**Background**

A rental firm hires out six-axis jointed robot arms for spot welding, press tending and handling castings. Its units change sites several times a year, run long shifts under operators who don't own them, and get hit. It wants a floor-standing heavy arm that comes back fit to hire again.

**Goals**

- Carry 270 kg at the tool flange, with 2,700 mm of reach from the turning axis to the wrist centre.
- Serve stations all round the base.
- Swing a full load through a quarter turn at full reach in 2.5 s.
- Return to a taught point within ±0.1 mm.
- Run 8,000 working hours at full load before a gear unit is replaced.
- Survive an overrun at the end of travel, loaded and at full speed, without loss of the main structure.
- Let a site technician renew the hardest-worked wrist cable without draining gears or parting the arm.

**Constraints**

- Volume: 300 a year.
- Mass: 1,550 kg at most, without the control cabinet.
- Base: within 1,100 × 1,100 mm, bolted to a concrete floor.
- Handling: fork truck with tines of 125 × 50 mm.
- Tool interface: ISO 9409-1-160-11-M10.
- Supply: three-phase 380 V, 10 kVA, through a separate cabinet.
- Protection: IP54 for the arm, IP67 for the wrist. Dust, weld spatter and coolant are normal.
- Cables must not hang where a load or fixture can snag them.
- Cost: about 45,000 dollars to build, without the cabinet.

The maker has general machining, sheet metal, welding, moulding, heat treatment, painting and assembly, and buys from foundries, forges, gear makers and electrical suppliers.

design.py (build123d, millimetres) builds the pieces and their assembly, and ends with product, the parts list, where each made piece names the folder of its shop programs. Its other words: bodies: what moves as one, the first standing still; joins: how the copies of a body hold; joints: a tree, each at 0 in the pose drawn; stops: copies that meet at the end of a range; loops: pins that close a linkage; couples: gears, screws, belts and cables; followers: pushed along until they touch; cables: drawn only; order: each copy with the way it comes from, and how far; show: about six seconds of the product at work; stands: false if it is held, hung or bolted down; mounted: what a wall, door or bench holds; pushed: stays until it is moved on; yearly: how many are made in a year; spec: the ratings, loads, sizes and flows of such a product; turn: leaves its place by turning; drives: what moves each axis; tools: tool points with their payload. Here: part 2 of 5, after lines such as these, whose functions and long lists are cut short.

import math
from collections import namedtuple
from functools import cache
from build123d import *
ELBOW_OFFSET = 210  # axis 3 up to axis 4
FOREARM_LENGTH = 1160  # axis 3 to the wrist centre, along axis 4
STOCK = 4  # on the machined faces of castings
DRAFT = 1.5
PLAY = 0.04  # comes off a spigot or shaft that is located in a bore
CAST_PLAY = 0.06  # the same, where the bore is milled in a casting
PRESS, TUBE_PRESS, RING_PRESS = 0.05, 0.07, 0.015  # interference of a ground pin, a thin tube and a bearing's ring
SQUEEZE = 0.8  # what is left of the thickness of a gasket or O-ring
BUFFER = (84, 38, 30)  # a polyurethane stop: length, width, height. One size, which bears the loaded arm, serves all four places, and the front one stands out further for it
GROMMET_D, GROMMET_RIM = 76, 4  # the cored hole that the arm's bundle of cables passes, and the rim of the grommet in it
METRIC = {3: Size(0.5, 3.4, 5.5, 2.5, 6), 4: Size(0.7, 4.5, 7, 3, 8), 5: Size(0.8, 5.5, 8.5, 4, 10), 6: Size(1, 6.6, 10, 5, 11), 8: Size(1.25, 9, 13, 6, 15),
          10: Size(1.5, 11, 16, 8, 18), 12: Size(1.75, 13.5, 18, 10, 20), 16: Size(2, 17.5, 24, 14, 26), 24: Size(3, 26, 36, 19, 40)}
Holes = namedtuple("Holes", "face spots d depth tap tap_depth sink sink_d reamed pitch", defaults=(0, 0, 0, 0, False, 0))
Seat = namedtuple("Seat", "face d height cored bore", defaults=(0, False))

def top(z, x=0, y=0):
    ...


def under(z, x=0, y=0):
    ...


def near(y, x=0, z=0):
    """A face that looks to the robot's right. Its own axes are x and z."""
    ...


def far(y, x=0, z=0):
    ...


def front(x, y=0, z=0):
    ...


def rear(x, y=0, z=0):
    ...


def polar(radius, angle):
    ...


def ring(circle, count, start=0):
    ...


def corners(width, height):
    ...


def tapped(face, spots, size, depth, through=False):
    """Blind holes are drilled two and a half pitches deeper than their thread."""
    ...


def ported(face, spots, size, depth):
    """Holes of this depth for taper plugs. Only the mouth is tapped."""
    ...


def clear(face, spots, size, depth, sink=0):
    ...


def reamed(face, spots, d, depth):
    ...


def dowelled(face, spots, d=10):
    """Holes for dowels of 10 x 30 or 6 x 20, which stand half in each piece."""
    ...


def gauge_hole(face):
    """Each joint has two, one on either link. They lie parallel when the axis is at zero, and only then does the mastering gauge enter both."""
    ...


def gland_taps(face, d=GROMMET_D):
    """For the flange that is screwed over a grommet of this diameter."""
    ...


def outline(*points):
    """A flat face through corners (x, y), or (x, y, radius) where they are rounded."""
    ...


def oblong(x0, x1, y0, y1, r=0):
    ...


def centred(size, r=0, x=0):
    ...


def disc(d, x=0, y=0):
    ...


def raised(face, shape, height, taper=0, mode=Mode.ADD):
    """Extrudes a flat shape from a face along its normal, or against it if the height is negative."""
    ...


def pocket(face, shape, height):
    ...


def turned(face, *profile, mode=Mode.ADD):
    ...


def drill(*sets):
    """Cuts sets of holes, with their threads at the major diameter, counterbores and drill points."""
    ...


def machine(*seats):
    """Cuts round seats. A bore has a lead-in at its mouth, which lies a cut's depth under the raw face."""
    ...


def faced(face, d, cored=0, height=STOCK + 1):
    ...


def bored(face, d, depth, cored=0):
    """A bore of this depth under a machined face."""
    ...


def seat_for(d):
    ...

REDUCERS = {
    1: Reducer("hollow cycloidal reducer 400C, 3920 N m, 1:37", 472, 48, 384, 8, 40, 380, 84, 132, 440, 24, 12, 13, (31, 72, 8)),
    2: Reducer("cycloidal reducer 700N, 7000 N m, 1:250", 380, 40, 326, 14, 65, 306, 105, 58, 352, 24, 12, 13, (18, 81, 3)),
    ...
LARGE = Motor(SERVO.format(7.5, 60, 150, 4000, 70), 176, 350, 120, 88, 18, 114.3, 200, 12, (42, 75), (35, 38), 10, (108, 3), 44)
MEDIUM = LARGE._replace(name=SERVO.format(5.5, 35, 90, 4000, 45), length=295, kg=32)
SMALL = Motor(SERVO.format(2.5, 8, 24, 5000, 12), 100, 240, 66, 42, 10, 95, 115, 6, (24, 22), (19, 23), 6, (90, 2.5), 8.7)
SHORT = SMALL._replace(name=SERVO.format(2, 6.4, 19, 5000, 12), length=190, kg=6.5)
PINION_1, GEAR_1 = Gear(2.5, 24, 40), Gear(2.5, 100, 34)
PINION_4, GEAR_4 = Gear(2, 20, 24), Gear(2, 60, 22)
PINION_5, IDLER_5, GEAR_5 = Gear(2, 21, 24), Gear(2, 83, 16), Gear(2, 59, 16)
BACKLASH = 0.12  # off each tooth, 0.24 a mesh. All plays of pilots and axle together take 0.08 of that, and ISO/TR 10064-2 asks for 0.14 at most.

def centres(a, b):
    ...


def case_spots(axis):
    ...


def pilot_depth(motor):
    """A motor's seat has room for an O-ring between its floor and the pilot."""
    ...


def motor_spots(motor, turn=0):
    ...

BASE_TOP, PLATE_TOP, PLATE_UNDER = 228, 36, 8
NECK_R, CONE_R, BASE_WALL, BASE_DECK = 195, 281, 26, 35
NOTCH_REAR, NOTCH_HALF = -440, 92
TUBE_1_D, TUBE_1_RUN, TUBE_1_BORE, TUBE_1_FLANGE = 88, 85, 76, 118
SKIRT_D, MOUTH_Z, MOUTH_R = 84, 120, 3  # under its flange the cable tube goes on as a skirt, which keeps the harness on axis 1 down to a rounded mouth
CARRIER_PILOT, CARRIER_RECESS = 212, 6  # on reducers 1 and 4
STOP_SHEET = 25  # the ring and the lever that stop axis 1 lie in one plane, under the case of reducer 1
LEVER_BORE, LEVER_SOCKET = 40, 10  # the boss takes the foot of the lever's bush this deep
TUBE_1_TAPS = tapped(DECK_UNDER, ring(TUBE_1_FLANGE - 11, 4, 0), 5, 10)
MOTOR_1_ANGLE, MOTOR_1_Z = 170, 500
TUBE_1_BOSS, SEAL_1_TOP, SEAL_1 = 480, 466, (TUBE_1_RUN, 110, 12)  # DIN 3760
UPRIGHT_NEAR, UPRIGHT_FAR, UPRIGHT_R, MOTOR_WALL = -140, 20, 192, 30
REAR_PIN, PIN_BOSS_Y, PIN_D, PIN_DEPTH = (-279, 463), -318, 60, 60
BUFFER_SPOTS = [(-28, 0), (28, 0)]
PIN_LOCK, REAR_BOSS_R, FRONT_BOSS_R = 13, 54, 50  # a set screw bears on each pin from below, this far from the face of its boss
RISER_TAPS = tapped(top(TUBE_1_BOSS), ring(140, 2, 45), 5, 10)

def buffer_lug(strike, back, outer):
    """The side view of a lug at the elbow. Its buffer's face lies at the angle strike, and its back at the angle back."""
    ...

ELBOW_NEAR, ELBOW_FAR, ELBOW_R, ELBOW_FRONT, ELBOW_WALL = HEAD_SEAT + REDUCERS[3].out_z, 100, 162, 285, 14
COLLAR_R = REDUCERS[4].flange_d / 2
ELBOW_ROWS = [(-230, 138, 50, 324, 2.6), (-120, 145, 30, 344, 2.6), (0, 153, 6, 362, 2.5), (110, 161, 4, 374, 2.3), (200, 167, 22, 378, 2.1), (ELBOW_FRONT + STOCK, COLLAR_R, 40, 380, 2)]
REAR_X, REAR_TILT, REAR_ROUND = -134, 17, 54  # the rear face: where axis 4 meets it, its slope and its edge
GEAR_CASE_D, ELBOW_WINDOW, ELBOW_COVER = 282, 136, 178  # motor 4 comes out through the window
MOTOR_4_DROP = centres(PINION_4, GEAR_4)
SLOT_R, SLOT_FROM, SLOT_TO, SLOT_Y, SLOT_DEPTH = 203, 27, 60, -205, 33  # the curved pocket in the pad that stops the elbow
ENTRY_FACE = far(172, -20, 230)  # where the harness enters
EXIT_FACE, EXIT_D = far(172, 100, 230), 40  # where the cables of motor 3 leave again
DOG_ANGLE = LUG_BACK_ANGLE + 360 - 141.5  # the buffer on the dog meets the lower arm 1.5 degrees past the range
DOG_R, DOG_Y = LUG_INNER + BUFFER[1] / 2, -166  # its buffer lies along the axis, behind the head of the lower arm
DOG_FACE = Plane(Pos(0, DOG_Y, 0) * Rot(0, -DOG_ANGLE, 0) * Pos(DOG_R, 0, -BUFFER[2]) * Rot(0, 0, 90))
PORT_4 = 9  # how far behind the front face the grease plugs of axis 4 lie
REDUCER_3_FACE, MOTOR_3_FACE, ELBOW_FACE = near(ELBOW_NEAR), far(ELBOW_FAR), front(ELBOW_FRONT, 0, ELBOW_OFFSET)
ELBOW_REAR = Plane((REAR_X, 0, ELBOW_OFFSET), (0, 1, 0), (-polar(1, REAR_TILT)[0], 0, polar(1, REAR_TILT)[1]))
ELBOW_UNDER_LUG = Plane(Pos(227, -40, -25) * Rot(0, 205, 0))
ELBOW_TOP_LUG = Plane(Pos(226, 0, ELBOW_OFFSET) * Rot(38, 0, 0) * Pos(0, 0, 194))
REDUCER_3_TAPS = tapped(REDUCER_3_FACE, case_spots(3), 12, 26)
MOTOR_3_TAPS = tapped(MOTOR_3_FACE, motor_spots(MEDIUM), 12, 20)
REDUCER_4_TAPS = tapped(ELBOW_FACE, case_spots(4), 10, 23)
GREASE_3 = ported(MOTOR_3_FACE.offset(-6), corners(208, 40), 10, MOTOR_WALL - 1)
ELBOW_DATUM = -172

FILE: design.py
# four plugged holes hold the casting while it is machined
ELBOW_VENTS = [ported(rear(REAR_X - 4, 0, ELBOW_OFFSET), [(103, 0), (-103, 0)], 8, 31), ported(rear(ELBOW_DATUM, 0, ELBOW_OFFSET - MOTOR_4_DROP), motor_spots(SMALL)[:2], 8, 33)]
ELBOW_COVER_TAPS = tapped(ELBOW_REAR, ring(ELBOW_COVER - 20, 6, 30), 6, 11)
ELBOW_PAD_TAPS = [tapped(near(-157, 78, 268), corners(38, 24), 6, 12), tapped(near(-186, 232, 208), corners(30, 26), 6, 12), tapped(ELBOW_TOP_LUG, corners(36, 24), 6, 12),
                  tapped(ELBOW_UNDER_LUG, [(0, -20), (0, 20)], 6, 12)]
MARK_4_ANGLE = 62  # the zero mark of axis 4 and its gauge holes, from the top
ELBOW_MARK_FACE = Plane(Pos(262, 0, ELBOW_OFFSET) * Rot(MARK_4_ANGLE, 0, 0) * Pos(0, 0, 178))
ELBOW_MARK_TAPS = tapped(ELBOW_MARK_FACE, [(-6, -8), (-6, 8)], 4, 8)
ELBOW_BOSSES = tapped(top(392), [(175, 0), (238, 0)], 8, 14)
DOG_TAPS = tapped(DOG_FACE, BUFFER_SPOTS, 6, 12)
ENTRY_TAPS, EXIT_TAPS = gland_taps(ENTRY_FACE), gland_taps(EXIT_FACE, EXIT_D)
ELBOW_DOWELS = [dowelled(REDUCER_3_FACE, [(0, -REDUCERS[3].case_circle / 2)]), dowelled(ELBOW_FACE, [(REDUCERS[4].case_circle / 2, 0)])._replace(depth=12)]  # the second passes the gear case
PORT_4_ACCESS = [Holes(face(ELBOW_OFFSET + side * (COLLAR_R + 6), ELBOW_FRONT - PORT_4), [(0, 0)], 12, COLLAR_R + 7 - GEAR_CASE_D / 2) for face, side in ((top, 1), (under, -1))]
ELBOW_HOLES = [REDUCER_3_TAPS, MOTOR_3_TAPS, REDUCER_4_TAPS, GREASE_3, *ELBOW_VENTS, ELBOW_COVER_TAPS, *ELBOW_PAD_TAPS, ELBOW_MARK_TAPS, ELBOW_BOSSES, DOG_TAPS, ENTRY_TAPS, EXIT_TAPS, *ELBOW_DOWELS, *PORT_4_ACCESS,
               gauge_hole(rear(-ELBOW_R, ELBOW_NEAR + 14)), gauge_hole(Plane(ELBOW_MARK_FACE.location * Pos(13, 0)))]
ELBOW_NEAR_SEATS = [faced(REDUCER_3_FACE, 2 * ELBOW_R + 6, 262), bored(REDUCER_3_FACE, seat_for(REDUCERS[3].spigot_d), 16, 262)]
ELBOW_FAR_SEATS = [faced(MOTOR_3_FACE, 250, 100), bored(MOTOR_3_FACE, seat_for(MEDIUM.pilot_d), pilot_depth(MEDIUM), 100)]
ELBOW_FRONT_SEATS = [faced(ELBOW_FACE, 2 * COLLAR_R + 10, 274), bored(ELBOW_FACE, GEAR_CASE_D, 20, 274)]


def elbow_body(inset=0):
    sections = []
    for x, half, low, high, fullness in ELBOW_ROWS:
        around = [polar(1, 22.5 * k) for k in range(16)]
        full = [[math.copysign(abs(v) ** (2 / fullness), v) if abs(v) > 1e-9 else 0 for v in p] for p in around]
        points = [Vector(x, (half - inset) * v, (low + high) / 2 - ((high - low) / 2 - inset) * u) for u, v in full]
        sections.append(Wire([Edge.make_spline(points, periodic=True)]))
    with BuildPart() as body:
        add(Solid.make_loft(sections))
        split(bisect_by=ELBOW_REAR.offset(-inset - 2 * bool(inset)), keep=Keep.BOTTOM)
        fillet(body.faces().filter_by(GeomType.PLANE).sort_by(Axis.X)[0].edges(), REAR_ROUND - inset)
    return body.part


def sector(r0, r1, a0, a1):
    with BuildSketch(mode=Mode.PRIVATE) as shape:
        with BuildLine():
            inner, outer = (ThreePointArc(polar(r, a0), polar(r, (a0 + a1) / 2), polar(r, a1)) for r in (r0, r1))
            Line(inner @ 0, outer @ 0)
            Line(inner @ 1, outer @ 1)
        make_face()
        fillet(shape.vertices(), 5)
    return shape.face()


@cache
def elbow_skin():
    with BuildPart() as skin:
        add(elbow_body())
        turned(near(0), (0, -ELBOW_NEAR + STOCK), (ELBOW_R, -ELBOW_NEAR + STOCK), (ELBOW_R, 60, 200), (142, 6 - ELBOW_FAR, 8), (0, 6 - ELBOW_FAR))
        turned(MOTOR_3_FACE, (0, -6), (127, -6), (132, 70), (0, 70), mode=Mode.SUBTRACT)
        raised(MOTOR_3_FACE.offset(STOCK), oblong(-90, 90, -90, 90, 26), -12)
        raised(near(SLOT_Y), sector(SLOT_R - 26, SLOT_R + 24, SLOT_FROM - 10, SLOT_TO + 5), -150)
        pocket(near(SLOT_Y), sector(SLOT_R - 11, SLOT_R + 11, SLOT_FROM, SLOT_TO), -SLOT_DEPTH)
        raised(ELBOW_PAD_TAPS[0].face, oblong(-30, 30, -22, 22, 8), -26)
        raised(ELBOW_PAD_TAPS[1].face, oblong(-24, 24, -22, 22, 8), -26, -10)
        raised(ELBOW_TOP_LUG, oblong(-30, 30, -22, 22, 6), -38)
        raised(ELBOW_MARK_FACE, oblong(-16, 20, -16, 16, 4), -16)
        raised(ELBOW_UNDER_LUG, oblong(-20, 20, -32, 32, 6), -92)
        raised(ENTRY_FACE, disc(GROMMET_D + 32), -44)
        raised(EXIT_FACE, disc(EXIT_D + 32), -30)
        for spot in ELBOW_BOSSES.spots:
            raised(ELBOW_BOSSES.face, disc(24, *spot), -22, -5)
        raised(near(DOG_Y - BUFFER[0] / 2), buffer_lug(DOG_ANGLE, DOG_ANGLE - 24, DOG_R + BUFFER[1] / 2), -110)
        raised(near(ELBOW_NEAR + 2), sector(ELBOW_R - 20, ELBOW_R + 16, DOG_ANGLE - 30, DOG_ANGLE - 13), -62)
        pocket(DOG_FACE, centred([side + 4 for side in BUFFER[:2]], 6), BUFFER[2])
        raised(rear(ELBOW_DATUM), oblong(-110, -50, -20, 20, 8), -20)
        for vents in ELBOW_VENTS:
            for spot in vents.spots:
                raised(vents.face, disc(22, *spot), -20)
    return skin.part


@cache
def elbow_room():
    """The room of motor 4, and apart from it the grease room of reducer 3."""
    with BuildPart() as room:
        add(elbow_body(ELBOW_WALL))
        pocket(front(ELBOW_FRONT - 34), oblong(-200, 200, 0, 400), 60)
        raised(front(ELBOW_FRONT - 40, 0, ELBOW_OFFSET), disc(GEAR_CASE_D - 2 * STOCK), 80)
        raised(front(ELBOW_FRONT - 80, 0, ELBOW_OFFSET), disc(GEAR_CASE_D + 4), 62)
        turned(near(0), (0, 200), (ELBOW_R + 2, 200), (ELBOW_R + 2, 140), (146, 130), (146, 90, 12), (0, 90), mode=Mode.SUBTRACT)
        pocket(near(120), outline((-160, -20), (-146, 62, 16), (146, 62, 16), (160, -20)), 240)
        pocket(far(ELBOW_FAR - MOTOR_WALL - 2), disc(286), 100)
        raised(ELBOW_REAR.offset(-30), disc(ELBOW_WINDOW), 70)
        raised(ENTRY_FACE.offset(30), disc(GROMMET_D), -94)
        raised(EXIT_FACE.offset(30), disc(EXIT_D), -84)
        with BuildPart():
            turned(REDUCER_3_FACE, (0, 40), (131, 40), (131, -78), (140, -86), (140, -130, 60), (122, ELBOW_NEAR - ELBOW_FAR + MOTOR_WALL, 10), (50, ELBOW_NEAR - ELBOW_FAR + MOTOR_WALL),
                   (50, ELBOW_NEAR - ELBOW_FAR - 30), (0, ELBOW_NEAR - ELBOW_FAR - 30))
            pocket(near(ELBOW_FAR - MOTOR_WALL + 1), oblong(-150, 150, 51, 150), ELBOW_FAR - MOTOR_WALL + 1 + 102)
    return room.part


def make_elbow_housing():
    with BuildPart() as housing:
        add(elbow_skin())
        add(elbow_room(), mode=Mode.SUBTRACT)
        machine(*ELBOW_NEAR_SEATS, *ELBOW_FAR_SEATS, *ELBOW_FRONT_SEATS)
        drill(*ELBOW_HOLES)
    return housing.part


# ---------------------------------------------------------------- wrist fork and covers (from the wrist centre)
FORK_HALF, FORK_GAP, FORK_REAR, TUBE_R = 142, 103, -505, 116
NOSE_R, TAIL_R, NOSE_RUN, TAIL_X = 152, 98, -60, -399  # the outline of cheeks and covers: two arcs and the straights between them

COVER_LIP, COVER_HEIGHT, COVER_WALL, COVER_RIM = 8, 48, 6, 24
PLATEAU_NOSE, PLATEAU_TAIL, KEEL_HALF = 83, 38, 104
IDLER_X = -centres(IDLER_5, GEAR_5)
MOTOR_5_X = IDLER_X - centres(PINION_5, IDLER_5)
REDUCER_5_Y = -FORK_HALF + 10
PLATE_5_D, PLATE_5_SEAT, PLATE_5_OPENING = 164, 14, 134
BEARING_5, SEAL_5 = (80, 125, 22), (78, 100, 10)  # 6016-2RS1, greased for life; DIN 3760
BEARING_5_FLOOR = FORK_HALF - BEARING_5[2] - 3  # the outer ring floats 2 over it, since reducer 5 holds the body along its axis
CABLE_FLOOR = FORK_GAP + 18  # of the cable room in the far cheek
AXLE_D, AXLE_SEAT, FORK_PILOT, FORK_BORE = 25, 6, 140, 124
COVER_SPOTS = [(NOSE_R - 12, 0), (TAIL_X - TAIL_R + 12, 0)] + [(x, side * z) for side in (1, -1) for x, z in (
    polar(NOSE_R - 12, 20), polar(NOSE_R - 12, 41), polar(NOSE_R - 12, 64), polar(NOSE_R - 12, 91), (-84, 138), (-166, 125), (-230, 114), (-310, 101), (-392, 88), (-466, 54))]

FORK_NEAR, FORK_FAR, FORK_END = near(-FORK_HALF), far(FORK_HALF), rear(FORK_REAR)
COVER_TAPS = [tapped(face, COVER_SPOTS, 8, 17) for face in (FORK_NEAR, FORK_FAR)]
REDUCER_5_TAPS = tapped(near(REDUCER_5_Y), case_spots(5), 8, 20)
PLATE_5_TAPS = tapped(near(PLATE_5_SEAT - FORK_HALF, MOTOR_5_X), ring(148, 6), 6, 11)
AXLE_TAP = tapped(near(AXLE_SEAT - FORK_HALF, IDLER_X), [(0, 0)], 10, 22)
FORK_TAPS = tapped(FORK_END, ring(172, 12, 15), 12, 28)
# Plugged holes hold the casting in its fixtures: four in the wall behind the tilting body, and four in the gear side, where the screws' heads lie in recesses under the cut.
FORK_VENTS = ported(front(-166), corners(72, 60), 8, 19)
FORK_RECESSES = Holes(FORK_NEAR, [(x, side * z) for x, z in ((-410, 42), (-205, 88)) for side in (1, -1)], 16, 8)
FORK_PORTS = ported(FORK_NEAR.offset(-9), FORK_RECESSES.spots, 10, 26)
COUPLING_TAPS = tapped(far(CABLE_FLOOR, -150, -76), [(0, 20), (0, -20)], 4, 10)
TRAY_TAPS = tapped(far(CABLE_FLOOR), [(-136, -60), (-136, 10)], 4, 10)
FORK_DOWELS = [dowelled(FORK_END, [(86, 0)]), dowelled(near(REDUCER_5_Y), [(0, -REDUCERS[5].case_circle / 2)], 6)]
FORK_HOLES = [*COVER_TAPS, REDUCER_5_TAPS, PLATE_5_TAPS, AXLE_TAP, FORK_TAPS, FORK_VENTS, FORK_PORTS, COUPLING_TAPS, TRAY_TAPS, *FORK_DOWELS, gauge_hole(top(NOSE_R, 0, -FORK_GAP - 8))]
FORK_NEAR_SEATS = [bored(FORK_NEAR, REDUCERS[5].flange_d + 2, REDUCER_5_Y + FORK_HALF, 174), Seat(near(-FORK_GAP + 1), seat_for(REDUCERS[5].spigot_d), 1 - FORK_GAP - REDUCER_5_Y + STOCK, 182, True),
                   bored(near(-FORK_HALF, MOTOR_5_X), PLATE_5_D, PLATE_5_SEAT, PLATE_5_OPENING), bored(near(-FORK_HALF, IDLER_X), AXLE_D, AXLE_SEAT)]
FORK_FAR_SEATS = [bored(FORK_FAR, seat_for(BEARING_5[1]), FORK_HALF - BEARING_5_FLOOR, 90), bored(far(BEARING_5_FLOOR), SEAL_5[1], SEAL_5[2] + 1, 90)]
FORK_END_SEATS = [faced(FORK_END, 2 * TUBE_R + 10, FORK_BORE), bored(FORK_END, FORK_PILOT, 8, FORK_BORE)]
COVER_BOLTS = Holes(top(COVER_HEIGHT), COVER_SPOTS, METRIC[8].clear, COVER_HEIGHT + STOCK + 1, sink=COVER_HEIGHT - 7, sink_d=16)
PLUG_BOSS = (22, 6)  # inside the cover, under each grease plug: diameter, height
COVER_PLUGS = ported(top(COVER_HEIGHT + 1), [(-91, 39), (-91, -39)], 8, COVER_WALL + PLUG_BOSS[1] + 3)


def oval(nose, tail):
    """The outline of the wrist, with these radii about the nose's centres and the tail's."""
    turn = math.degrees(math.asin((nose - tail) / (NOSE_RUN - TAIL_X)))
    at = lambda x, r, angle: (x + polar(r, angle)[0], polar(r, angle)[1])
    arcs = [[at(x, r, a) for a in angles] for x, r, angles in ((0, nose, (-90, 0, 90)), (NOSE_RUN, nose, (90, 90 + turn / 2, 90 + turn)),
                                                               (TAIL_X, tail, (90 + turn, 180, 270 - turn)), (NOSE_RUN, nose, (270 - turn, 270 - turn / 2, 270)))]
    return Face(Wire([edge for arc, following in zip(arcs, arcs[1:] + arcs[:1]) for edge in (Edge.make_three_point_arc(*arc), Edge.make_line(arc[2], following[0]))]))


def fork_gap(inset=0):
    """The side view of the room that the tilting body swings in."""
    return outline((200, -200), (200, 200), (-244 - inset, 200), (-166 - inset, 66, 30), (-166 - inset, -66, 30), (-244 - inset, -200))


@cache
def fork_skin():
    with BuildPart() as skin:
        raised(near(FORK_HALF + STOCK), oval(NOSE_R, TAIL_R), 2 * (FORK_HALF + STOCK))
        turned(front(0), (0, FORK_REAR - STOCK), (TUBE_R, FORK_REAR - STOCK), (TUBE_R, -400, 300), (100, -280), (0, -280))
        with BuildPart() as keel:
            raised(near(KEEL_HALF), outline((-470, -20), (-470, -66, 40), (-374, -130, 70), (-200, -134), (-200, -20)), 2 * KEEL_HALF)
            fillet([edge for edge in keel.edges().filter_by(Axis.Y, reverse=True) if edge.center().Z < -21 and edge.center().X < -201], 24)
        pocket(near(FORK_GAP), fork_gap(), 2 * FORK_GAP)
    return skin.part


@cache
def fork_room():
    """The room of motor 5, open under the far cover, and the cored holes of the seats."""
    with BuildPart() as room:
        raised(near(FORK_HALF + 40), oval(NOSE_R - COVER_RIM, TAIL_R - COVER_RIM), 2 * FORK_HALF + 40 - PLATE_5_SEAT - 18)
        with BuildPart(mode=Mode.SUBTRACT):
            raised(near(200), fork_gap(12), 400)
            raised(rear(FORK_REAR + 42), oblong(-200, 200, -200, 200), 60)
        raised(far(CABLE_FLOOR), oval(NOSE_R - COVER_RIM - 1, TAIL_R - COVER_RIM - 1) - disc(BEARING_5[1] + 28) - oblong(-600, -300, -200, 200), 63)
        raised(rear(FORK_REAR + 60), disc(FORK_BORE), 100)
        raised(near(-FORK_GAP, MOTOR_5_X), disc(PLATE_5_OPENING), 80)
        raised(near(-FORK_GAP + 20), disc(REDUCERS[5].spigot_d - 2 * STOCK), 100)
        raised(far(FORK_GAP - 20), disc(90), 100)
    return room.part


def make_wrist_fork():
    with BuildPart() as fork:
        add(fork_skin())
        add(fork_room(), mode=Mode.SUBTRACT)
        for face in (FORK_NEAR, FORK_FAR):
            split(bisect_by=face, keep=Keep.BOTTOM)
        machine(*FORK_NEAR_SEATS, *FORK_FAR_SEATS, *FORK_END_SEATS)
        drill(FORK_RECESSES, *FORK_HOLES)
    return fork.part


@cache
def cover_room():
    with BuildPart() as room:
        loft([top(z) * oval(nose, tail) for z, nose, tail in ((-STOCK, NOSE_R - COVER_RIM + 1, TAIL_R - COVER_RIM + 1), (14, NOSE_R - COVER_RIM, TAIL_R - COVER_RIM),
                                                              (COVER_HEIGHT - COVER_WALL, PLATEAU_NOSE + 1, PLATEAU_TAIL))], ruled=True)
        for spot in COVER_PLUGS.spots:
            raised(top(COVER_HEIGHT - COVER_WALL), disc(PLUG_BOSS[0], *spot), -PLUG_BOSS[1], 10, Mode.SUBTRACT)
    return room.part


@cache
def cover_skin():
    with BuildPart() as skin:
        loft([top(z) * oval(nose, tail) for z, nose, tail in ((-STOCK, NOSE_R + 0.1, TAIL_R + 0.1), (COVER_LIP, NOSE_R - 0.3, TAIL_R - 0.3), (COVER_HEIGHT, PLATEAU_NOSE, PLATEAU_TAIL))], ruled=True)
        fillet(skin.edges().group_by(Axis.Z)[-1], 8)
        # low bosses over the three gears of axis 5, and round the grease plugs
        for x, y, r in ((0, 0, PLATEAU_NOSE - 5), (IDLER_X, 0, 34), (MOTOR_5_X, 0, 30), *[(*spot, 13) for spot in COVER_PLUGS.spots]):
            turned(top(COVER_HEIGHT, x, y), (0, -1), (r, -1), (r - 3, 1), (0, 1))
    return skin.part


def make_wrist_cover():
    with BuildPart() as cover:
        add(cover_skin())
        add(cover_room(), mode=Mode.SUBTRACT)
        split(bisect_by=Plane.XY, keep=Keep.TOP)
        drill(COVER_BOLTS, COVER_PLUGS)
    return cover.part


# ---------------------------------------------------------------- tilting body (from the wrist centre)
BODY_FRONT, BODY_REAR, BODY_R, BODY_NEAR, BODY_FAR = 82, -138, 95, REDUCER_5_Y + REDUCERS[5].out_z, 92
BODY_ROOM, BODY_WALL = (-53, 66, 53), 12  # y from, y to, half its height
BODY_WINDOW, BODY_MIDDLE = (BODY_ROOM[1] - BODY_ROOM[0], 2 * BODY_ROOM[2]), (BODY_ROOM[0] + BODY_ROOM[1]) / 2
BODY_COVER = tuple(side + 2 * BODY_WALL for side in BODY_WINDOW)  # over the plug of motor 6
TRUNNION_BORE, TRUNNION_CIRCLE = 40, 60
BODY_FACE, BODY_BACK = front(BODY_FRONT), rear(BODY_REAR, BODY_MIDDLE)
OVER_REDUCER_5 = [spot for spot in case_spots(6) if spot[0] < BODY_NEAR]  # these two screws of reducer 6 end in the motor plate
REDUCER_6_TAPS = tapped(BODY_FACE, [spot for spot in case_spots(6) if spot not in OVER_REDUCER_5], 8, 21)
CARRIER_5_TAPS = tapped(near(BODY_NEAR), [polar(66, middle + 24 * k) for middle in (60, 180, 300) for k in (-1, 0, 1)], 12, BODY_ROOM[0] - BODY_NEAR, through=True)
TRUNNION_TAPS = tapped(far(BODY_FAR), ring(TRUNNION_CIRCLE, 6, 0), 8, 18)
BODY_COVER_TAPS = tapped(BODY_BACK, corners(BODY_WINDOW[0] + BODY_WALL, 60) + corners(60, BODY_WINDOW[1] + BODY_WALL), 5, 10)
BODY_DOWELS = [dowelled(near(BODY_NEAR), ring(TRUNNION_CIRCLE, 2, 90), 6), dowelled(BODY_FACE, ring(REDUCERS[6].case_circle, 2, 120), 6)]
BODY_VENTS = [ported(face, [(-104, 22), (-104, -22)], 8, BODY_WALL + 5) for face in (near(BODY_ROOM[0] - BODY_WALL), far(BODY_ROOM[1] + BODY_WALL))]
BODY_HOLES = [REDUCER_6_TAPS, CARRIER_5_TAPS, TRUNNION_TAPS, BODY_COVER_TAPS, *BODY_DOWELS, *BODY_VENTS, gauge_hole(top(83, 0, -28))]
BODY_REAR_SEATS = [faced(BODY_BACK, 180, 100)]
BODY_FRONT_SEATS = [faced(BODY_FACE, 2 * BODY_R + 36, 100)]
BODY_NEAR_SEATS = [faced(near(BODY_NEAR), REDUCERS[5].out_d + 50)]
BODY_FAR_SEATS = [faced(far(BODY_FAR), 110, TRUNNION_BORE)]


@cache
def body_skin():
    with BuildPart() as skin:
        turned(front(0), (0, BODY_FRONT + STOCK), (BODY_R, BODY_FRONT + STOCK), (BODY_R, 30, 40), (70, -20), (0, -20))
        raised(BODY_BACK.offset(STOCK), centred(BODY_COVER, 26), BODY_REAR - STOCK - 40)
        turned(near(0), (0, STOCK - BODY_NEAR), (80, STOCK - BODY_NEAR), (83, 40), (83, -50, 30), (52, -BODY_FAR + 6), (50, -BODY_FAR - STOCK), (0, -BODY_FAR - STOCK))
        split(bisect_by=near(BODY_NEAR - STOCK), keep=Keep.BOTTOM)
    return skin.part


@cache
def body_room():
    with BuildPart() as room:
        raised(BODY_BACK.offset(40), centred(BODY_WINDOW, 16), BODY_REAR - BODY_FRONT - 80)
        raised(far(0), disc(TRUNNION_BORE), BODY_FAR + 30)
    return room.part


def make_tilting_body():
    with BuildPart() as body:
        add(body_skin())
        add(body_room(), mode=Mode.SUBTRACT)
        machine(*BODY_FRONT_SEATS, *BODY_REAR_SEATS, *BODY_NEAR_SEATS, *BODY_FAR_SEATS)
        drill(*BODY_HOLES)
    return body.part


# ---------------------------------------------------------------- balancer eyes, pins and caps
# 48 kN bend a pin by 72 MPa at its boss and by 107 MPa at the bearing's shoulder. Under load the pins are up to 0.3 degrees out of parallel; each eye's bearing aligns itself by 0.5.
BALANCER_Y, EYE_HALF, EYE_BEARING, EYE_CORE = -350, 28, (40, 80, 28), 70  # BS2-2208-2RS: spherical rollers, sealed on both sides
RING_SHOULDER = 48  # of pin and cap, which touch the inner ring only
REAR_EYE, FRONT_EYE = (REAR_BOSS_R, 60, 100), (FRONT_BOSS_R, 106, 162)  # radius of the ring, and where its block starts and ends
BLOCK = (76, 88)
PLUNGER_D, BARREL_D, BARREL_LENGTH, STUD = 66, 80, 276, (24, 26)
CAP_D, CAP = 94, 7
CIRCLIP, IDLER_CIRCLIP = (70, 83.5, 2.5, 2.65), (45, 55, 2, 2.15)  # DIN 472 for bores of 80 and 52: inside, groove, thickness, width of the groove
COLLAR = PIN_BOSS_Y - BALANCER_Y - EYE_BEARING[2] / 2
CAP_HUB = EYE_HALF + 1 - EYE_BEARING[2] / 2
EYE_SEATS = [faced(near(-EYE_HALF), 114, EYE_CORE), bored(near(-EYE_HALF), EYE_BEARING[1], EYE_HALF + EYE_BEARING[2] / 2, EYE_CORE)]
PIN_TAPS = tapped(top(COLLAR + EYE_BEARING[2] - 0.5), [(0, 11), (0, -11)], 8, 16)
CAP_BOLTS = clear(top(CAP_HUB + CAP), PIN_TAPS.spots, 8, CAP_HUB + CAP)


def chamfered(*steps, edge=0.5):
    """A turned profile from (radius, height) corners; those with a third number get a chamfer that wide, or the usual one if it is 0."""
    profile = []
    for before, here, after in zip(steps[-1:] + steps[:-1], steps, steps[1:] + steps[:1]):
        at = Vector(here[:2])
        profile += [here] if len(here) < 3 else [tuple(round(v, 4) for v in tuple(at + (Vector(p[:2]) - at).normalized() * (here[2] or edge))[:2]) for p in (before, after)]
    return profile


PIN_SEATS = PIN_D + PRESS, EYE_BEARING[0] + RING_PRESS
PIN_PROFILE = chamfered((0, -PIN_DEPTH), (PIN_SEATS[0] / 2, -PIN_DEPTH, 1), (PIN_SEATS[0] / 2, COLLAR - 4, 0), (RING_SHOULDER / 2, COLLAR - 4), (RING_SHOULDER / 2, COLLAR, 0), (PIN_SEATS[1] / 2, COLLAR),
                        (PIN_SEATS[1] / 2, PIN_TAPS.face.origin.Z, 1), (0, PIN_TAPS.face.origin.Z))
CAP_PROFILE = chamfered((0, 0), (RING_SHOULDER / 2, 0, 0), (RING_SHOULDER / 2, CAP_HUB), (CAP_D / 2, CAP_HUB, 0), (CAP_D / 2, CAP_HUB + CAP, 1.5), (0, CAP_HUB + CAP))


def eye_seats(eye):
    return [faced(front(eye[2]), 130)]


def eye_taps(eye):
    """For the gas spring's stud, and for the nipple that feeds the groove in the bearing's outer ring."""
    return [tapped(front(eye[2]), [(0, 0)], STUD[0], STUD[1] + 5), tapped(top(eye[0]), [(0, 0)], 6, eye[0] - EYE_BEARING[1] / 2, through=True)]


@cache
def eye_casting(eye):
    radius, start, end = eye
    with BuildPart() as casting:
        for face, half in ((near(0), EYE_HALF + STOCK), (far(0), EYE_HALF)):  # the two halves of the mould
            turned(face, (EYE_CORE / 2, 0), (radius, 0), (radius - 1, half, 3), (EYE_CORE / 2 + 1, half))
            for x0, x1, width, height, edge in ((42, start + 4, 44, 40, 10), (45, start + 4, 52, 12, 4), (start, end + STOCK, *BLOCK, 14)):
                with BuildPart() as block:
                    raised(face, oblong(x0, x1, -height / 2, height / 2), width / 2, DRAFT)
                    fillet(block.edges().filter_by(Axis.X).sort_by(Axis(face.origin, face.z_dir))[-2:], edge)
    return casting.part


def make_rear_eye(eye=REAR_EYE):
    with BuildPart() as piece:
        add(eye_casting(eye))
        machine(*EYE_SEATS, *eye_seats(eye))
        pocket(near(-EYE_BEARING[2] / 2), disc(CIRCLIP[1]), CIRCLIP[3])
        drill(*eye_taps(eye))
    return piece.part


def make_front_eye():
    return make_rear_eye(FRONT_EYE)


def lathe_piece(profile, *holes, seats=()):
    with BuildPart() as piece:
        turned(Plane.XY, *profile)
        machine(*seats)
        drill(*holes)
    return piece.part


def make_balancer_pin():
    return lathe_piece(PIN_PROFILE, PIN_TAPS)


def make_balancer_cap():
    return lathe_piece(CAP_PROFILE, CAP_BOLTS)


# ---------------------------------------------------------------- turned pieces of the forearm and wrist (z along their axes)
CASE_FLANGE, CASE_DEPTH, CASE_FLOOR = 10, 71, 18  # the gear case of axis 4, from the elbow housing's face
CASE_PLAY = 0.2  # in the housing; motor 4 and reducer 4 are both centred in the case itself
TUBE_4_D, TUBE_4_RUN, TUBE_4_BORE, TUBE_4_FLANGE, SEAL_4 = 52, 50, 42, 76, (50, 62, 7)  # DIN 3760
TUBE_START = ELBOW_FRONT + CASE_FLANGE + REDUCERS[4].out_z
TUBE_LENGTH, TUBE_FLANGE_D, TUBE_FLANGE, TUBE_WALL, TUBE_END, TUBE_BORE = FOREARM_LENGTH + FORK_REAR - TUBE_START, 290, 57, 14, 25, 120
PLATE_5, PLATE_6, TOOL_D, TOOL_THICK, TOOL_RECESS, TOOL_SKIRT = 19, 22, 200, 28, 12, 6
TRUNNION_LENGTH, TRUNNION_FLANGE = BEARING_5_FLOOR + 2 + BEARING_5[2] - BODY_FAR, 5
SLEEVE_FLANGE, SEAL_LEAD_IN = 5, (2.25, 6.2)  # 20 degrees, to DIN 3760

CASE_PROFILE = chamfered((26, -CASE_DEPTH), (GEAR_CASE_D / 2 - 3, -CASE_DEPTH, 2), (GEAR_CASE_D / 2 - 3, -20), ((GEAR_CASE_D - CASE_PLAY) / 2, -17), ((GEAR_CASE_D - CASE_PLAY) / 2, 0), (COLLAR_R, 0, 0),
                         (COLLAR_R, CASE_FLANGE, 0), (seat_for(REDUCERS[4].spigot_d) / 2, CASE_FLANGE, 1), (seat_for(REDUCERS[4].spigot_d) / 2, CASE_FLOOR - CASE_DEPTH),
                         (SEAL_4[1] / 2, CASE_FLOOR - CASE_DEPTH, 0), (SEAL_4[1] / 2, CASE_FLOOR - CASE_DEPTH - SEAL_4[2]), (26, CASE_FLOOR - CASE_DEPTH - SEAL_4[2]))
MOTOR_4_FACE = under(-CASE_DEPTH, 0, -MOTOR_4_DROP)
SMALL_SEAT, SMALL_DEPTH = seat_for(SMALL.pilot_d), pilot_depth(SMALL)
CASE_SEATS = [Seat(MOTOR_4_FACE.offset(-SMALL_DEPTH), SMALL_SEAT, SMALL_DEPTH), Seat(MOTOR_4_FACE.offset(-CASE_FLOOR - 1), 48, CASE_FLOOR + 1 - SMALL_DEPTH)]  # the pinion passes the second
MOTOR_4_TAPS = tapped(MOTOR_4_FACE, motor_spots(SMALL), 6, 11.5)
CASE_BOLTS = clear(top(CASE_FLANGE), case_spots(4), 10, CASE_FLANGE)
CASE_PORTS = [ported(face(side * GEAR_CASE_D / 2, 0, -PORT_4), [(0, 0)], 10, 15)._replace(tap_depth=12.5) for face, side in ((far, 1), (near, -1))]  # grease in and out
CASE_HOLES = [MOTOR_4_TAPS, CASE_BOLTS, *CASE_PORTS, reamed(top(CASE_FLANGE), ELBOW_DOWELS[1].spots, 10, CASE_FLANGE + 1)]

TUBE_OUTSIDE = chamfered((seat_for(CARRIER_PILOT) / 2, 8), (seat_for(CARRIER_PILOT) / 2, 0, 1), (TUBE_FLANGE_D / 2, 0, 1), (TUBE_FLANGE_D / 2, TUBE_FLANGE, 2), (TUBE_R + 5, TUBE_FLANGE), (TUBE_R + 1.5, TUBE_FLANGE + 1.5), (TUBE_R, TUBE_FLANGE + 5), (TUBE_R, TUBE_LENGTH, 0),
                         ((FORK_PILOT - CAST_PLAY) / 2, TUBE_LENGTH), ((FORK_PILOT - CAST_PLAY) / 2, TUBE_LENGTH + 6, 1), (TUBE_BORE / 2, TUBE_LENGTH + 6))
HEAD_SEAT_R, HEAD_SEAT_STOCK = 97, 3  # the inside of the end wall is turned for the heads of the fork's screws
TUBE_INSIDE = [(TUBE_BORE / 2, TUBE_LENGTH - TUBE_END), (HEAD_SEAT_R, TUBE_LENGTH - TUBE_END), (HEAD_SEAT_R, TUBE_LENGTH - TUBE_END - HEAD_SEAT_STOCK),
               (TUBE_R - TUBE_WALL - 1, TUBE_LENGTH - TUBE_END - HEAD_SEAT_STOCK, 3), (TUBE_R - TUBE_WALL - 1, 8)]
TUBE_BOLTS = clear(top(TUBE_FLANGE), ring(260, 16, 11.25), 10, TUBE_FLANGE)
FORK_BOLTS = clear(top(TUBE_LENGTH), FORK_TAPS.spots, 12, TUBE_END)
TUBE_DOWEL = dowelled(under(0), [(130, 0)])
TUBE_GAUGE = gauge_hole(Plane(Rot(0, 0, MARK_4_ANGLE) * Pos(0, TUBE_FLANGE_D / 2, 14) * Rot(-90, 0, 0)))
TUBE_HOLES = [TUBE_BOLTS, FORK_BOLTS, TUBE_DOWEL, dowelled(top(TUBE_LENGTH), FORK_DOWELS[0].spots), TUBE_GAUGE]

PLATE_5_RIM, PLATE_5_STEP_D = 17, 132  # the rim is stepped down, and the idler's hub runs clear over it
PLATE_5_PROFILE = chamfered((13, SMALL_DEPTH), (SMALL_SEAT / 2, SMALL_DEPTH), (SMALL_SEAT / 2, 0, 0), ((PLATE_5_D - CAST_PLAY) / 2, 0, 0), ((PLATE_5_D - CAST_PLAY) / 2, PLATE_5_RIM, 0),
                            (PLATE_5_STEP_D / 2, PLATE_5_RIM), (PLATE_5_STEP_D / 2, PLATE_5, 0), (13, PLATE_5, 0))
PLATE_5_BOLTS = clear(top(PLATE_5_RIM), PLATE_5_TAPS.spots, 6, PLATE_5_RIM, 6.4)
MOTOR_5_TAPS = tapped(under(0), motor_spots(SMALL), 6, 12)
PLATE_6_BORE = 72
PLATE_6_PROFILE = chamfered((PLATE_6_BORE / 2, SMALL_DEPTH), (SMALL_SEAT / 2, SMALL_DEPTH), (SMALL_SEAT / 2, 0, 0), (BODY_R, 0, 0), (BODY_R, PLATE_6, 0), (seat_for(REDUCERS[6].spigot_d) / 2, PLATE_6, 0),
                            (seat_for(REDUCERS[6].spigot_d) / 2, PLATE_6 - 7), (PLATE_6_BORE / 2, PLATE_6 - 7))
PLATE_6_PORTS = [ported(Plane((*polar(BODY_R, angle), 10), z_dir=(*polar(1, angle), 0)), [(0, 0)], 8, BODY_R + 1 - PLATE_6_BORE / 2) for angle in (60, 240)]  # grease in and out
PLATE_6_DOWEL = dowelled(top(PLATE_6), [(0, -REDUCERS[6].case_circle / 2)], 6)
PLATE_6_HOLES = [clear(top(PLATE_6), REDUCER_6_TAPS.spots, 8, PLATE_6), tapped(top(PLATE_6), OVER_REDUCER_5, 8, PLATE_6, through=True), tapped(under(0), motor_spots(SHORT), 6, 8),
                 dowelled(under(0), [(x, -y) for x, y in BODY_DOWELS[1].spots], 6), PLATE_6_DOWEL, *PLATE_6_PORTS, gauge_hole(far(BODY_R, 0, PLATE_6 / 2))]

# ISO 9409-1-160-11-M10: outside 200 h8, pilot 100 H7, eleven M10 and a dowel hole 10 H7 on a circle of 160
TOOL_PROFILE = chamfered((12, 0), (seat_for(REDUCERS[6].out_d) / 2, 0), (seat_for(REDUCERS[6].out_d) / 2, -TOOL_SKIRT, 0), ((TOOL_D - PLAY) / 2, -TOOL_SKIRT, 1), ((TOOL_D - PLAY) / 2, TOOL_THICK, 1),
                         (64, TOOL_THICK, 1), (64, TOOL_THICK - 4), (50, TOOL_THICK - 4, 0), (50, TOOL_THICK - TOOL_RECESS), (12, TOOL_THICK - TOOL_RECESS, 0))
TOOL_BOLTS = clear(top(TOOL_THICK - TOOL_RECESS), ring(74, 9, 30), 12, TOOL_THICK - TOOL_RECESS, 8)  # sunk, so that a tool's spigot goes 8 deep
TOOL_SPOTS = ring(160, 12, 90)
TOOL_CLAMPING = clear(top(TOOL_THICK), TOOL_SPOTS[3::6], 6, TOOL_THICK + TOOL_SKIRT)  # two of the taps are drilled on through, for fixture screws
TOOL_DOWEL = dowelled(under(0), [(60, 0)], 6)
TOOL_HOLES = [tapped(top(TOOL_THICK), TOOL_SPOTS[1:], 10, 20), TOOL_CLAMPING, reamed(top(TOOL_THICK), TOOL_SPOTS[:1], 10, 14), TOOL_DOWEL,
              gauge_hole(far(TOOL_D / 2, 0, 4))]

# The trunnion has no pilot: its bearing centres it in line with reducer 5 before its screws are tightened. The bearing passes clear over the seal's track, which is hard and ground.
TRUNNION_SEATS, TRUNNION_TRACK, TRUNNION_TOP = (SEAL_5[0], BEARING_5[0] + RING_PRESS), BEARING_5_FLOOR - BODY_FAR, TRUNNION_LENGTH + TRUNNION_FLANGE
TRUNNION_PROFILE = chamfered((TRUNNION_BORE / 2, 0, 1.5), (SEAL_5[0] / 2 - SEAL_LEAD_IN[0], 0), (SEAL_5[0] / 2, SEAL_LEAD_IN[1]), (SEAL_5[0] / 2, TRUNNION_TRACK), (TRUNNION_SEATS[1] / 2, TRUNNION_TRACK + 2),
                             (TRUNNION_SEATS[1] / 2, TRUNNION_LENGTH), (45, TRUNNION_LENGTH, 0), (45, TRUNNION_TOP, 0), (TRUNNION_BORE / 2, TRUNNION_TOP, 2))
TRUNNION_BOLTS = clear(top(TRUNNION_TOP), TRUNNION_TAPS.spots, 8, TRUNNION_TOP, 9)
DRUM_TAPS = tapped(top(TRUNNION_TOP), ring(70, 2, 90), 4, 10)
IDLER_BEARING, AXLE_COLLAR, IDLER_SHOULDER = (AXLE_D, 52, 20.6), 7, 2  # 3205
AXLE_PROFILE = chamfered((5.5, 1 - AXLE_SEAT), ((AXLE_D - 2 * PLAY) / 2, 1 - AXLE_SEAT, 0), ((AXLE_D - 2 * PLAY) / 2, 0), (16, 0, 0), (16, AXLE_COLLAR, 0), ((AXLE_D - PLAY / 2) / 2, AXLE_COLLAR),
                         ((AXLE_D - PLAY / 2) / 2, AXLE_COLLAR + 20, 0), (5.5, AXLE_COLLAR + 20))


def sleeve(bore, run, seat, flange, seat_length, length):
    """A cable tube: a flange that is screwed down, a press seat that keeps the grease in, and a long run, hard and ground, for the lip seal."""
    return chamfered((bore / 2, -SLEEVE_FLANGE, 1.5), (flange / 2, -SLEEVE_FLANGE, 0), (flange / 2, 0), ((seat + TUBE_PRESS) / 2, 0), ((seat + TUBE_PRESS) / 2, seat_length - 3), (run / 2, seat_length),
                     (run / 2, length - SEAL_LEAD_IN[1]), (run / 2 - SEAL_LEAD_IN[0], length), (bore / 2, length, 1))


SKIRT_END = MOUTH_Z - BASE_TOP + BASE_DECK
SKIRT = [(TUBE_1_BORE / 2, SKIRT_END, MOUTH_R), (SKIRT_D / 2 - 0.5, SKIRT_END), (SKIRT_D / 2, SKIRT_END + 0.5), (SKIRT_D / 2, -SLEEVE_FLANGE)]
TUBE_1_PROFILE = SKIRT + sleeve(TUBE_1_BORE, TUBE_1_RUN, TUBE_1_D, TUBE_1_FLANGE, BASE_DECK - CARRIER_RECESS, SEAL_1_TOP - BASE_TOP + BASE_DECK)[2:]
TUBE_4_PROFILE = sleeve(TUBE_4_BORE, TUBE_4_RUN, TUBE_4_D, TUBE_4_FLANGE, 18, TUBE_START - ELBOW_FRONT + CASE_DEPTH + 2)

TUBE_1_BOLTS, TUBE_4_BOLTS = clear(under(-SLEEVE_FLANGE), TUBE_1_TAPS.spots, 5, SLEEVE_FLANGE), clear(under(-SLEEVE_FLANGE), ring(TUBE_4_FLANGE - 12, 4, 45), 4, SLEEVE_FLANGE)

# The riser carries the turret's grommet high over the cable tube, behind the column. It stands on liquid gasket with its spigot in the seal's bore, and a flat on its foot clears the pad of motor 1.
RISER_D, RISER_BORE, RISER_HEIGHT, RISER_SPIGOT = 118, 88, 168, 8
RISER_FOOT_D, RISER_FOOT, RISER_FLAT = 156, 8, 62
RISER_PROFILE = chamfered((RISER_BORE / 2, -RISER_SPIGOT, 1), ((SEAL_1[1] - CAST_PLAY) / 2, -RISER_SPIGOT, 1), ((SEAL_1[1] - CAST_PLAY) / 2, 0), (RISER_FOOT_D / 2, 0, 0), (RISER_FOOT_D / 2, RISER_FOOT, 0),
                          (RISER_D / 2, RISER_FOOT), (RISER_D / 2, RISER_HEIGHT, 0), (RISER_BORE / 2, RISER_HEIGHT, 1))
RISER_FLAT_FACE = Plane(Rot(0, 0, MOTOR_1_ANGLE) * front(RISER_FLAT).location)
RISER_BOLTS, TURRET_GLAND_TAPS = clear(top(RISER_FOOT), RISER_TAPS.spots, 5, RISER_FOOT), gland_taps(top(RISER_HEIGHT), RISER_BORE)


def make_gear_case():
    return lathe_piece(CASE_PROFILE, *CASE_HOLES, seats=CASE_SEATS)


def make_forearm_tube():
    return lathe_piece(TUBE_OUTSIDE + TUBE_INSIDE, *TUBE_HOLES)


def make_motor_plate_5():
    return lathe_piece(PLATE_5_PROFILE, PLATE_5_BOLTS, MOTOR_5_TAPS)


def make_motor_plate_6():
    return lathe_piece(PLATE_6_PROFILE, *PLATE_6_HOLES)


def make_tool_flange():
    return lathe_piece(TOOL_PROFILE, TOOL_BOLTS, *TOOL_HOLES)


def make_trunnion():
    return lathe_piece(TRUNNION_PROFILE, TRUNNION_BOLTS, DRUM_TAPS)


def make_idler_axle():
    return lathe_piece(AXLE_PROFILE)


def make_cable_tube_1():
    return lathe_piece(TUBE_1_PROFILE, TUBE_1_BOLTS)


def make_cable_riser():
    with BuildPart() as riser:
        turned(Plane.XY, *RISER_PROFILE)
        split(bisect_by=RISER_FLAT_FACE, keep=Keep.BOTTOM)
        drill(RISER_BOLTS, TURRET_GLAND_TAPS)
    return riser.part


def make_cable_tube_4():
    return lathe_piece(TUBE_4_PROFILE, TUBE_4_BOLTS)


# ---------------------------------------------------------------- stop of axis 1
# The dog of a ring under the turret carries a lever with it, until one of the lever's shoulders meets the connector box at 182 degrees. In a crash the ring then slips under its four screws.
# Each is drawn up to 60 kN, and at a friction of 0.12 to 0.2 on both faces they brake with 12.7 to 21 kN m. The 6.7 kJ of the loaded arm at reach and full speed are spent within 30 degrees,
# which the slots and the harness allow. The ring is then slackened and set back.
RING_BORE, RING_R, RING_LUG_R, RING_DOG = REDUCERS[1].out_d + 4, 240, 250, (276, 20)  # dog: how far out, half width
RING_LUGS = [(-32, 8), (-82, -40), (-128, -92), (-172, -136), (18, 58), (68, 108), (118, 178)]
RING_CLAMPS, RING_SLIP, RING_SLOT = (3, 8, 15, 20), 32, 20.5  # which of the reducer's screws clamp it, how many degrees it can slip, and the width of its slots
LEVER_SWING, LEVER_SHOULDER, LEVER_TIP = 21, (88, 12), (141, 2, 20)  # shoulder: how far out, radius; tip: how far out, half width there and at its root
LEVER_BEVEL = 13  # the tip is pointed at 45 degrees, so that the dog's flank throws the lever over from either of its stops
BUSH_LENGTH, BUSH_FLANGE = STOP_SHEET + 0.5, 5
BUSH_PROFILE = chamfered((METRIC[16].clear / 2, -LEVER_SOCKET), ((LEVER_BORE - CAST_PLAY) / 2, -LEVER_SOCKET, 1), ((LEVER_BORE - CAST_PLAY) / 2, BUSH_LENGTH), (28, BUSH_LENGTH, 0),
                         (28, BUSH_LENGTH + BUSH_FLANGE, 1), (METRIC[16].clear / 2, BUSH_LENGTH + BUSH_FLANGE, 0))
# A sleeve stands in a counterbore of the reducer's case, short of its floor, so that the screw clamps the ring and takes no side load.
STOP_SLEEVE, STOP_FLANGE = (METRIC[12].sunk - 0.1, STOP_SHEET + REDUCERS[1].sink - 2), (36, 6)  # diameter, length
STOP_SLEEVE_PROFILE = chamfered((METRIC[12].clear / 2, -STOP_SLEEVE[1]), (STOP_SLEEVE[0] / 2, -STOP_SLEEVE[1], 1), (STOP_SLEEVE[0] / 2, 0), (STOP_FLANGE[0] / 2, 0, 0), (STOP_FLANGE[0] / 2, STOP_FLANGE[1], 0),
                                (METRIC[12].clear / 2, STOP_FLANGE[1], 0))
CLAMP_SPOTS = [case_spots(1)[k] for k in RING_CLAMPS]


def make_stop_ring():
    (reach, half), circle = RING_DOG, REDUCERS[1].case_circle / 2
    with BuildPart() as stop:
        with BuildSketch():
            Circle(RING_R)
            add([sector(RING_R - 8, RING_LUG_R, start, end) for start, end in RING_LUGS])
            add(oblong(RING_R - 8, reach, -half, half, 4))
            Circle(RING_BORE / 2, mode=Mode.SUBTRACT)
            for x, y in CLAMP_SPOTS:
                SlotArc(Edge.make_circle(circle, start_angle=-RING_SLIP, end_angle=RING_SLIP), RING_SLOT, rotation=math.degrees(math.atan2(y, x)), mode=Mode.SUBTRACT)
        extrude(amount=STOP_SHEET)
    return stop.part


def make_stop_lever():
    (out, r), (tip, half, root), (along, across) = LEVER_SHOULDER, LEVER_TIP, polar(1, LEVER_SWING)
    corner = (NOTCH_HALF - r - out * across) / along + r
    side = [(tip, half, 3), (tip - LEVER_BEVEL, half + LEVER_BEVEL, 3), (out + r, root, 8), (out + r, corner, r), (out - 2 * r, corner, r), (22, 36, 12), (-36, 36, 34)]
    return flat_piece(outline(*side, *[(x, -y, radius) for x, y, radius in side[::-1]]), STOP_SHEET, [disc(LEVER_BORE + 0.4)])


def make_lever_bush():
    return lathe_piece(BUSH_PROFILE)


def make_stop_sleeve():
    return lathe_piece(STOP_SLEEVE_PROFILE)


# ---------------------------------------------------------------- cable tray and drum of axis 5 (z along it, away from the tilting body)
# The lead of motor 6 lies in three turns between a tray on the fork and a drum on the trunnion. Over the range of axis 5 their radius goes from 90 to 112, and the lead neither twists nor slides in its plugs.
WRIST_SOCKET, WRIST_PLUG = (22, 22), (26, 22)  # on the back of the small motors and in the trunnion; how far aside the cables leave its angled plug, and its height
LEAD_D, COIL_R, COIL_TURNS, SOCKET_RISE = 10, 100, 3, 4  # the socket's face stands this far over the trunnion
TRAY_R, TRAY_HEIGHT, DRUM_R, DRUM_HEIGHT, MOULD_WALL = 123, 37, 78, 22, 3
MOULD_DRAFT = 1
LEAD_Z = SOCKET_RISE + WRIST_PLUG[1] / 2  # in the drum
LEAD_BEND = (COIL_R ** 2 - WRIST_PLUG[0] ** 2) / (2 * COIL_R)  # the arc that leads from the coil into the plug


def moulded_cup(inner, outer, height):
    """A floor between two radii, and a wall with draft on both sides round it."""
    lean = height * math.tan(math.radians(MOULD_DRAFT))
    turned(Plane.XY, (inner, 0), (outer, 0), (outer - lean, height, 0.8), (outer - MOULD_WALL - 0.4 + lean, height, 0.8), (outer - MOULD_WALL - 0.4, MOULD_WALL, 1.5), (inner, MOULD_WALL))


def make_cable_tray():
    (x, low), (_, high) = TRAY_TAPS.spots
    with BuildPart() as tray:
        moulded_cup(DRUM_R + 2, TRAY_R, TRAY_HEIGHT)
        raised(Plane.XY, oblong(x - 9, -90, low - 9, high + 9, 6) - disc(2 * TRAY_R - 2), MOULD_WALL)
        raised(top(MOULD_WALL), centred((40, 52), x=TRAY_R).rotate(Axis.Z, 135), TRAY_HEIGHT, -MOULD_DRAFT, Mode.SUBTRACT)  # the lead comes in here
        drill(clear(top(MOULD_WALL), TRAY_TAPS.spots, 4, MOULD_WALL))
    return tray.part


def make_cable_drum():
    """The lead is pressed in between two curved ribs, which drive it."""
    bend, grip, lean = top(0, WRIST_PLUG[0], LEAD_BEND), LEAD_D / 2 - 0.4, DRUM_HEIGHT * math.tan(math.radians(MOULD_DRAFT))
    with BuildPart() as drum:
        moulded_cup(0, DRUM_R, DRUM_HEIGHT)
        with BuildPart():
            foot = grip + MOULD_WALL
            turned(bend, (LEAD_BEND - foot, 0), (LEAD_BEND + foot, 0), (LEAD_BEND + foot - lean, DRUM_HEIGHT - 2), (LEAD_BEND - foot + lean, DRUM_HEIGHT - 2))
            raised(Plane.XY, oblong(WRIST_PLUG[0] + 8, DRUM_R + 10, -30, LEAD_BEND), DRUM_HEIGHT, MOULD_DRAFT, Mode.INTERSECT)
            raised(Plane.XY, disc(2 * DRUM_R - 2), DRUM_HEIGHT, MOULD_DRAFT, Mode.INTERSECT)
        with BuildPart(mode=Mode.SUBTRACT):
            turned(bend, (LEAD_BEND - grip, MOULD_WALL), (LEAD_BEND + grip, MOULD_WALL), (LEAD_BEND + grip + lean, DRUM_HEIGHT + 1), (LEAD_BEND - grip - lean, DRUM_HEIGHT + 1))
            raised(Plane.XY, oblong(WRIST_PLUG[0], DRUM_R + 10, -30, LEAD_BEND), DRUM_HEIGHT + 1, mode=Mode.INTERSECT)
        pocket(Plane.XY, oblong(-18, WRIST_PLUG[0] + 4, -18, 18, 6), MOULD_WALL)
        drill(clear(top(MOULD_WALL), DRUM_TAPS.spots, 4, MOULD_WALL))
    return drum.part


# ---------------------------------------------------------------- gears (a tooth and the keyway lie on +x)
GEAR_1_BORE, GEAR_4_BORE, IDLER_BORE = 104, 62, IDLER_BEARING[1] - RING_PRESS
IDLER_HUB = (60, 11)  # it lifts the teeth over reducer 5: diameter, length
IDLER_GROOVE = top(IDLER_SHOULDER + IDLER_BEARING[2] - IDLER_HUB[1])
WHEEL_5_END = (24, 15, 8)  # the input shaft of reducer 5: diameter, length, key
GEAR_1_BOLTS = clear(top(GEAR_1.width), ring(124, 8, 0), 8, GEAR_1.width, 9)
GEAR_1_JACKS = tapped(top(GEAR_1.width), ring(170, 2, 22.5), 8, GEAR_1.width, through=True)
GEAR_4_BOLTS = clear(top(GEAR_4.width), ring(80, 6, 0), 6, GEAR_4.width, 7)
KEY_DEPTH = {10: 3.3, 8: 3.3, 6: 2.8}  # DIN 6885, in the hub


def tip_radius(gear):
    return gear.module * (gear.teeth / 2 + 1)


def toothed(gear):
    """The outline of an involute spur gear, pressure angle 20 degrees."""
    pitch, pressure = gear.module * gear.teeth / 2, math.radians(20)
    base, root = pitch * math.cos(pressure), pitch - 1.25 * gear.module
    involute = lambda a: math.tan(a) - a
    half = lambda r: math.degrees((math.pi * gear.module / 2 - BACKLASH) / (2 * pitch) + involute(pressure) - involute(math.acos(min(base / r, 1))))
    radii, step, edges = [max(base, root) + (tip_radius(gear) - max(base, root)) * k / 2 for k in range(3)], 360 / gear.teeth, []
    for middle in (k * step for k in range(gear.teeth)):
        rising, falling = [polar(r, middle - half(r)) for r in radii], [polar(r, middle + half(r)) for r in radii[::-1]]
        start, end, following = (polar(root, middle + a) for a in (-half(root), half(root), step - half(root)))
        edges += [Edge.make_line(start, rising[0]), Edge.make_line(falling[2], end)] if base > root else []
        edges += [Edge.make_three_point_arc(*rising), Edge.make_line(rising[2], falling[0]), Edge.make_three_point_arc(*falling), Edge.make_line(end, following)]
    return Face(Wire(edges))


def gear_blank(gear, bore):
    """The profile of a gear before its teeth are cut. They start at z = 0."""
    r, (hub, length) = tip_radius(gear), IDLER_HUB
    rim = [(r, 0), (r, gear.width), (bore / 2, gear.width, 0)]
    if gear is IDLER_5:
        return chamfered(*rim, (bore / 2, IDLER_SHOULDER - length), (23, IDLER_SHOULDER - length), (23, -length), (hub / 2, -length, 0), (hub / 2, 0))
    return chamfered(*rim, (bore / 2, 0, 0))


def spur(gear, bore, key=0, holes=()):
    with BuildPart() as wheel:
        turned(Plane.XY, *[(radius + (radius == tip_radius(gear)), z) for radius, z in gear_blank(gear, bore)])
        raised(top(-gear.width), toothed(gear), 3 * gear.width, mode=Mode.INTERSECT)
        if key:
            pocket(Plane.XY, oblong(0, bore / 2 + KEY_DEPTH[key], -key / 2, key / 2), gear.width)
        drill(*holes)
    return wheel.part


def make_pinion_1():
    return spur(PINION_1, LARGE.end[0], LARGE.key)


def make_centre_gear_1():
    return spur(GEAR_1, GEAR_1_BORE, holes=(GEAR_1_BOLTS, GEAR_1_JACKS))


def make_pinion_4():
    return spur(PINION_4, SMALL.end[0], SMALL.key)


def make_centre_gear_4():
    return spur(GEAR_4, GEAR_4_BORE, holes=(GEAR_4_BOLTS,))


def make_pinion_5():
    return spur(PINION_5, SMALL.end[0], SMALL.key)


def make_idler_5():
    with BuildPart() as idler:
        add(spur(IDLER_5, IDLER_BORE))
        pocket(IDLER_GROOVE, disc(IDLER_CIRCLIP[1]), IDLER_CIRCLIP[3])
    return idler.part


def make_wheel_5():
    return spur(GEAR_5, WHEEL_5_END[0], WHEEL_5_END[2])


# ---------------------------------------------------------------- pieces cut from sheet
COVER_SHEET, PANEL_SHEET, GASKET, MARK_SHEET, BRACKET_SHEET, FOOT_SHEET, WASHER, THICK_WASHER = 3, 4, 1.5, 2, 8, 12, 3, 5
GASKET_GAP = SQUEEZE * GASKET  # solid rubber, between machined faces
FOAM, FOAM_GAP = 6, 4  # closed-cell foam, on faces that are left as cast
WRIST_GASKET, WRIST_WINDOW = (NOSE_R - 2, TAIL_R - 2), (NOSE_R - COVER_RIM + 1, TAIL_R - COVER_RIM + 1)
# Heavy-duty connectors: cut-out, screw holes and length of the flange. A 24 B takes six modules and a 16 B four.
Housing = namedtuple("Housing", "cut holes length")
SIZE_16B, SIZE_24B = Housing((35, 86), (32, 103), 114), Housing((35, 112), (32, 130), 140)
SOCKETS = {"Power socket": (-84, SIZE_24B), "Wrist socket": (-28, SIZE_16B), "Encoder socket": (28, SIZE_16B), "Signal socket": (84, SIZE_16B)}
EARTH_AT = (-117, 0)
BOARD, BOARD_HOLES, STANDOFF = (124, 68, 1.6), corners(114, 58), 10
CELL_AT, CELL_PEGS = [(-26, 9), (-26, -11)], [(2.75, 6), (49.23, -6)]  # AA holders, Keystone 2460
USER_SOCKET_D = 25
BRACKET_TOP, BRACKET_END = 222, 490
SOCKET_TAPS = tapped(top(PANEL_SHEET), [(x + at, y) for at, size in SOCKETS.values() for x, y in corners(*size.holes)], 4, PANEL_SHEET, through=True)
EARTH_TAP = tapped(top(PANEL_SHEET), [EARTH_AT], 6, PANEL_SHEET, through=True)
MARK_SPOTS = [(-8, 0), (8, 0)]
MARK_TICK = ((0, -14), (0, -8))


def screw_holes(spots, size):
    return [disc(METRIC[size].clear, *spot) for spot in spots]
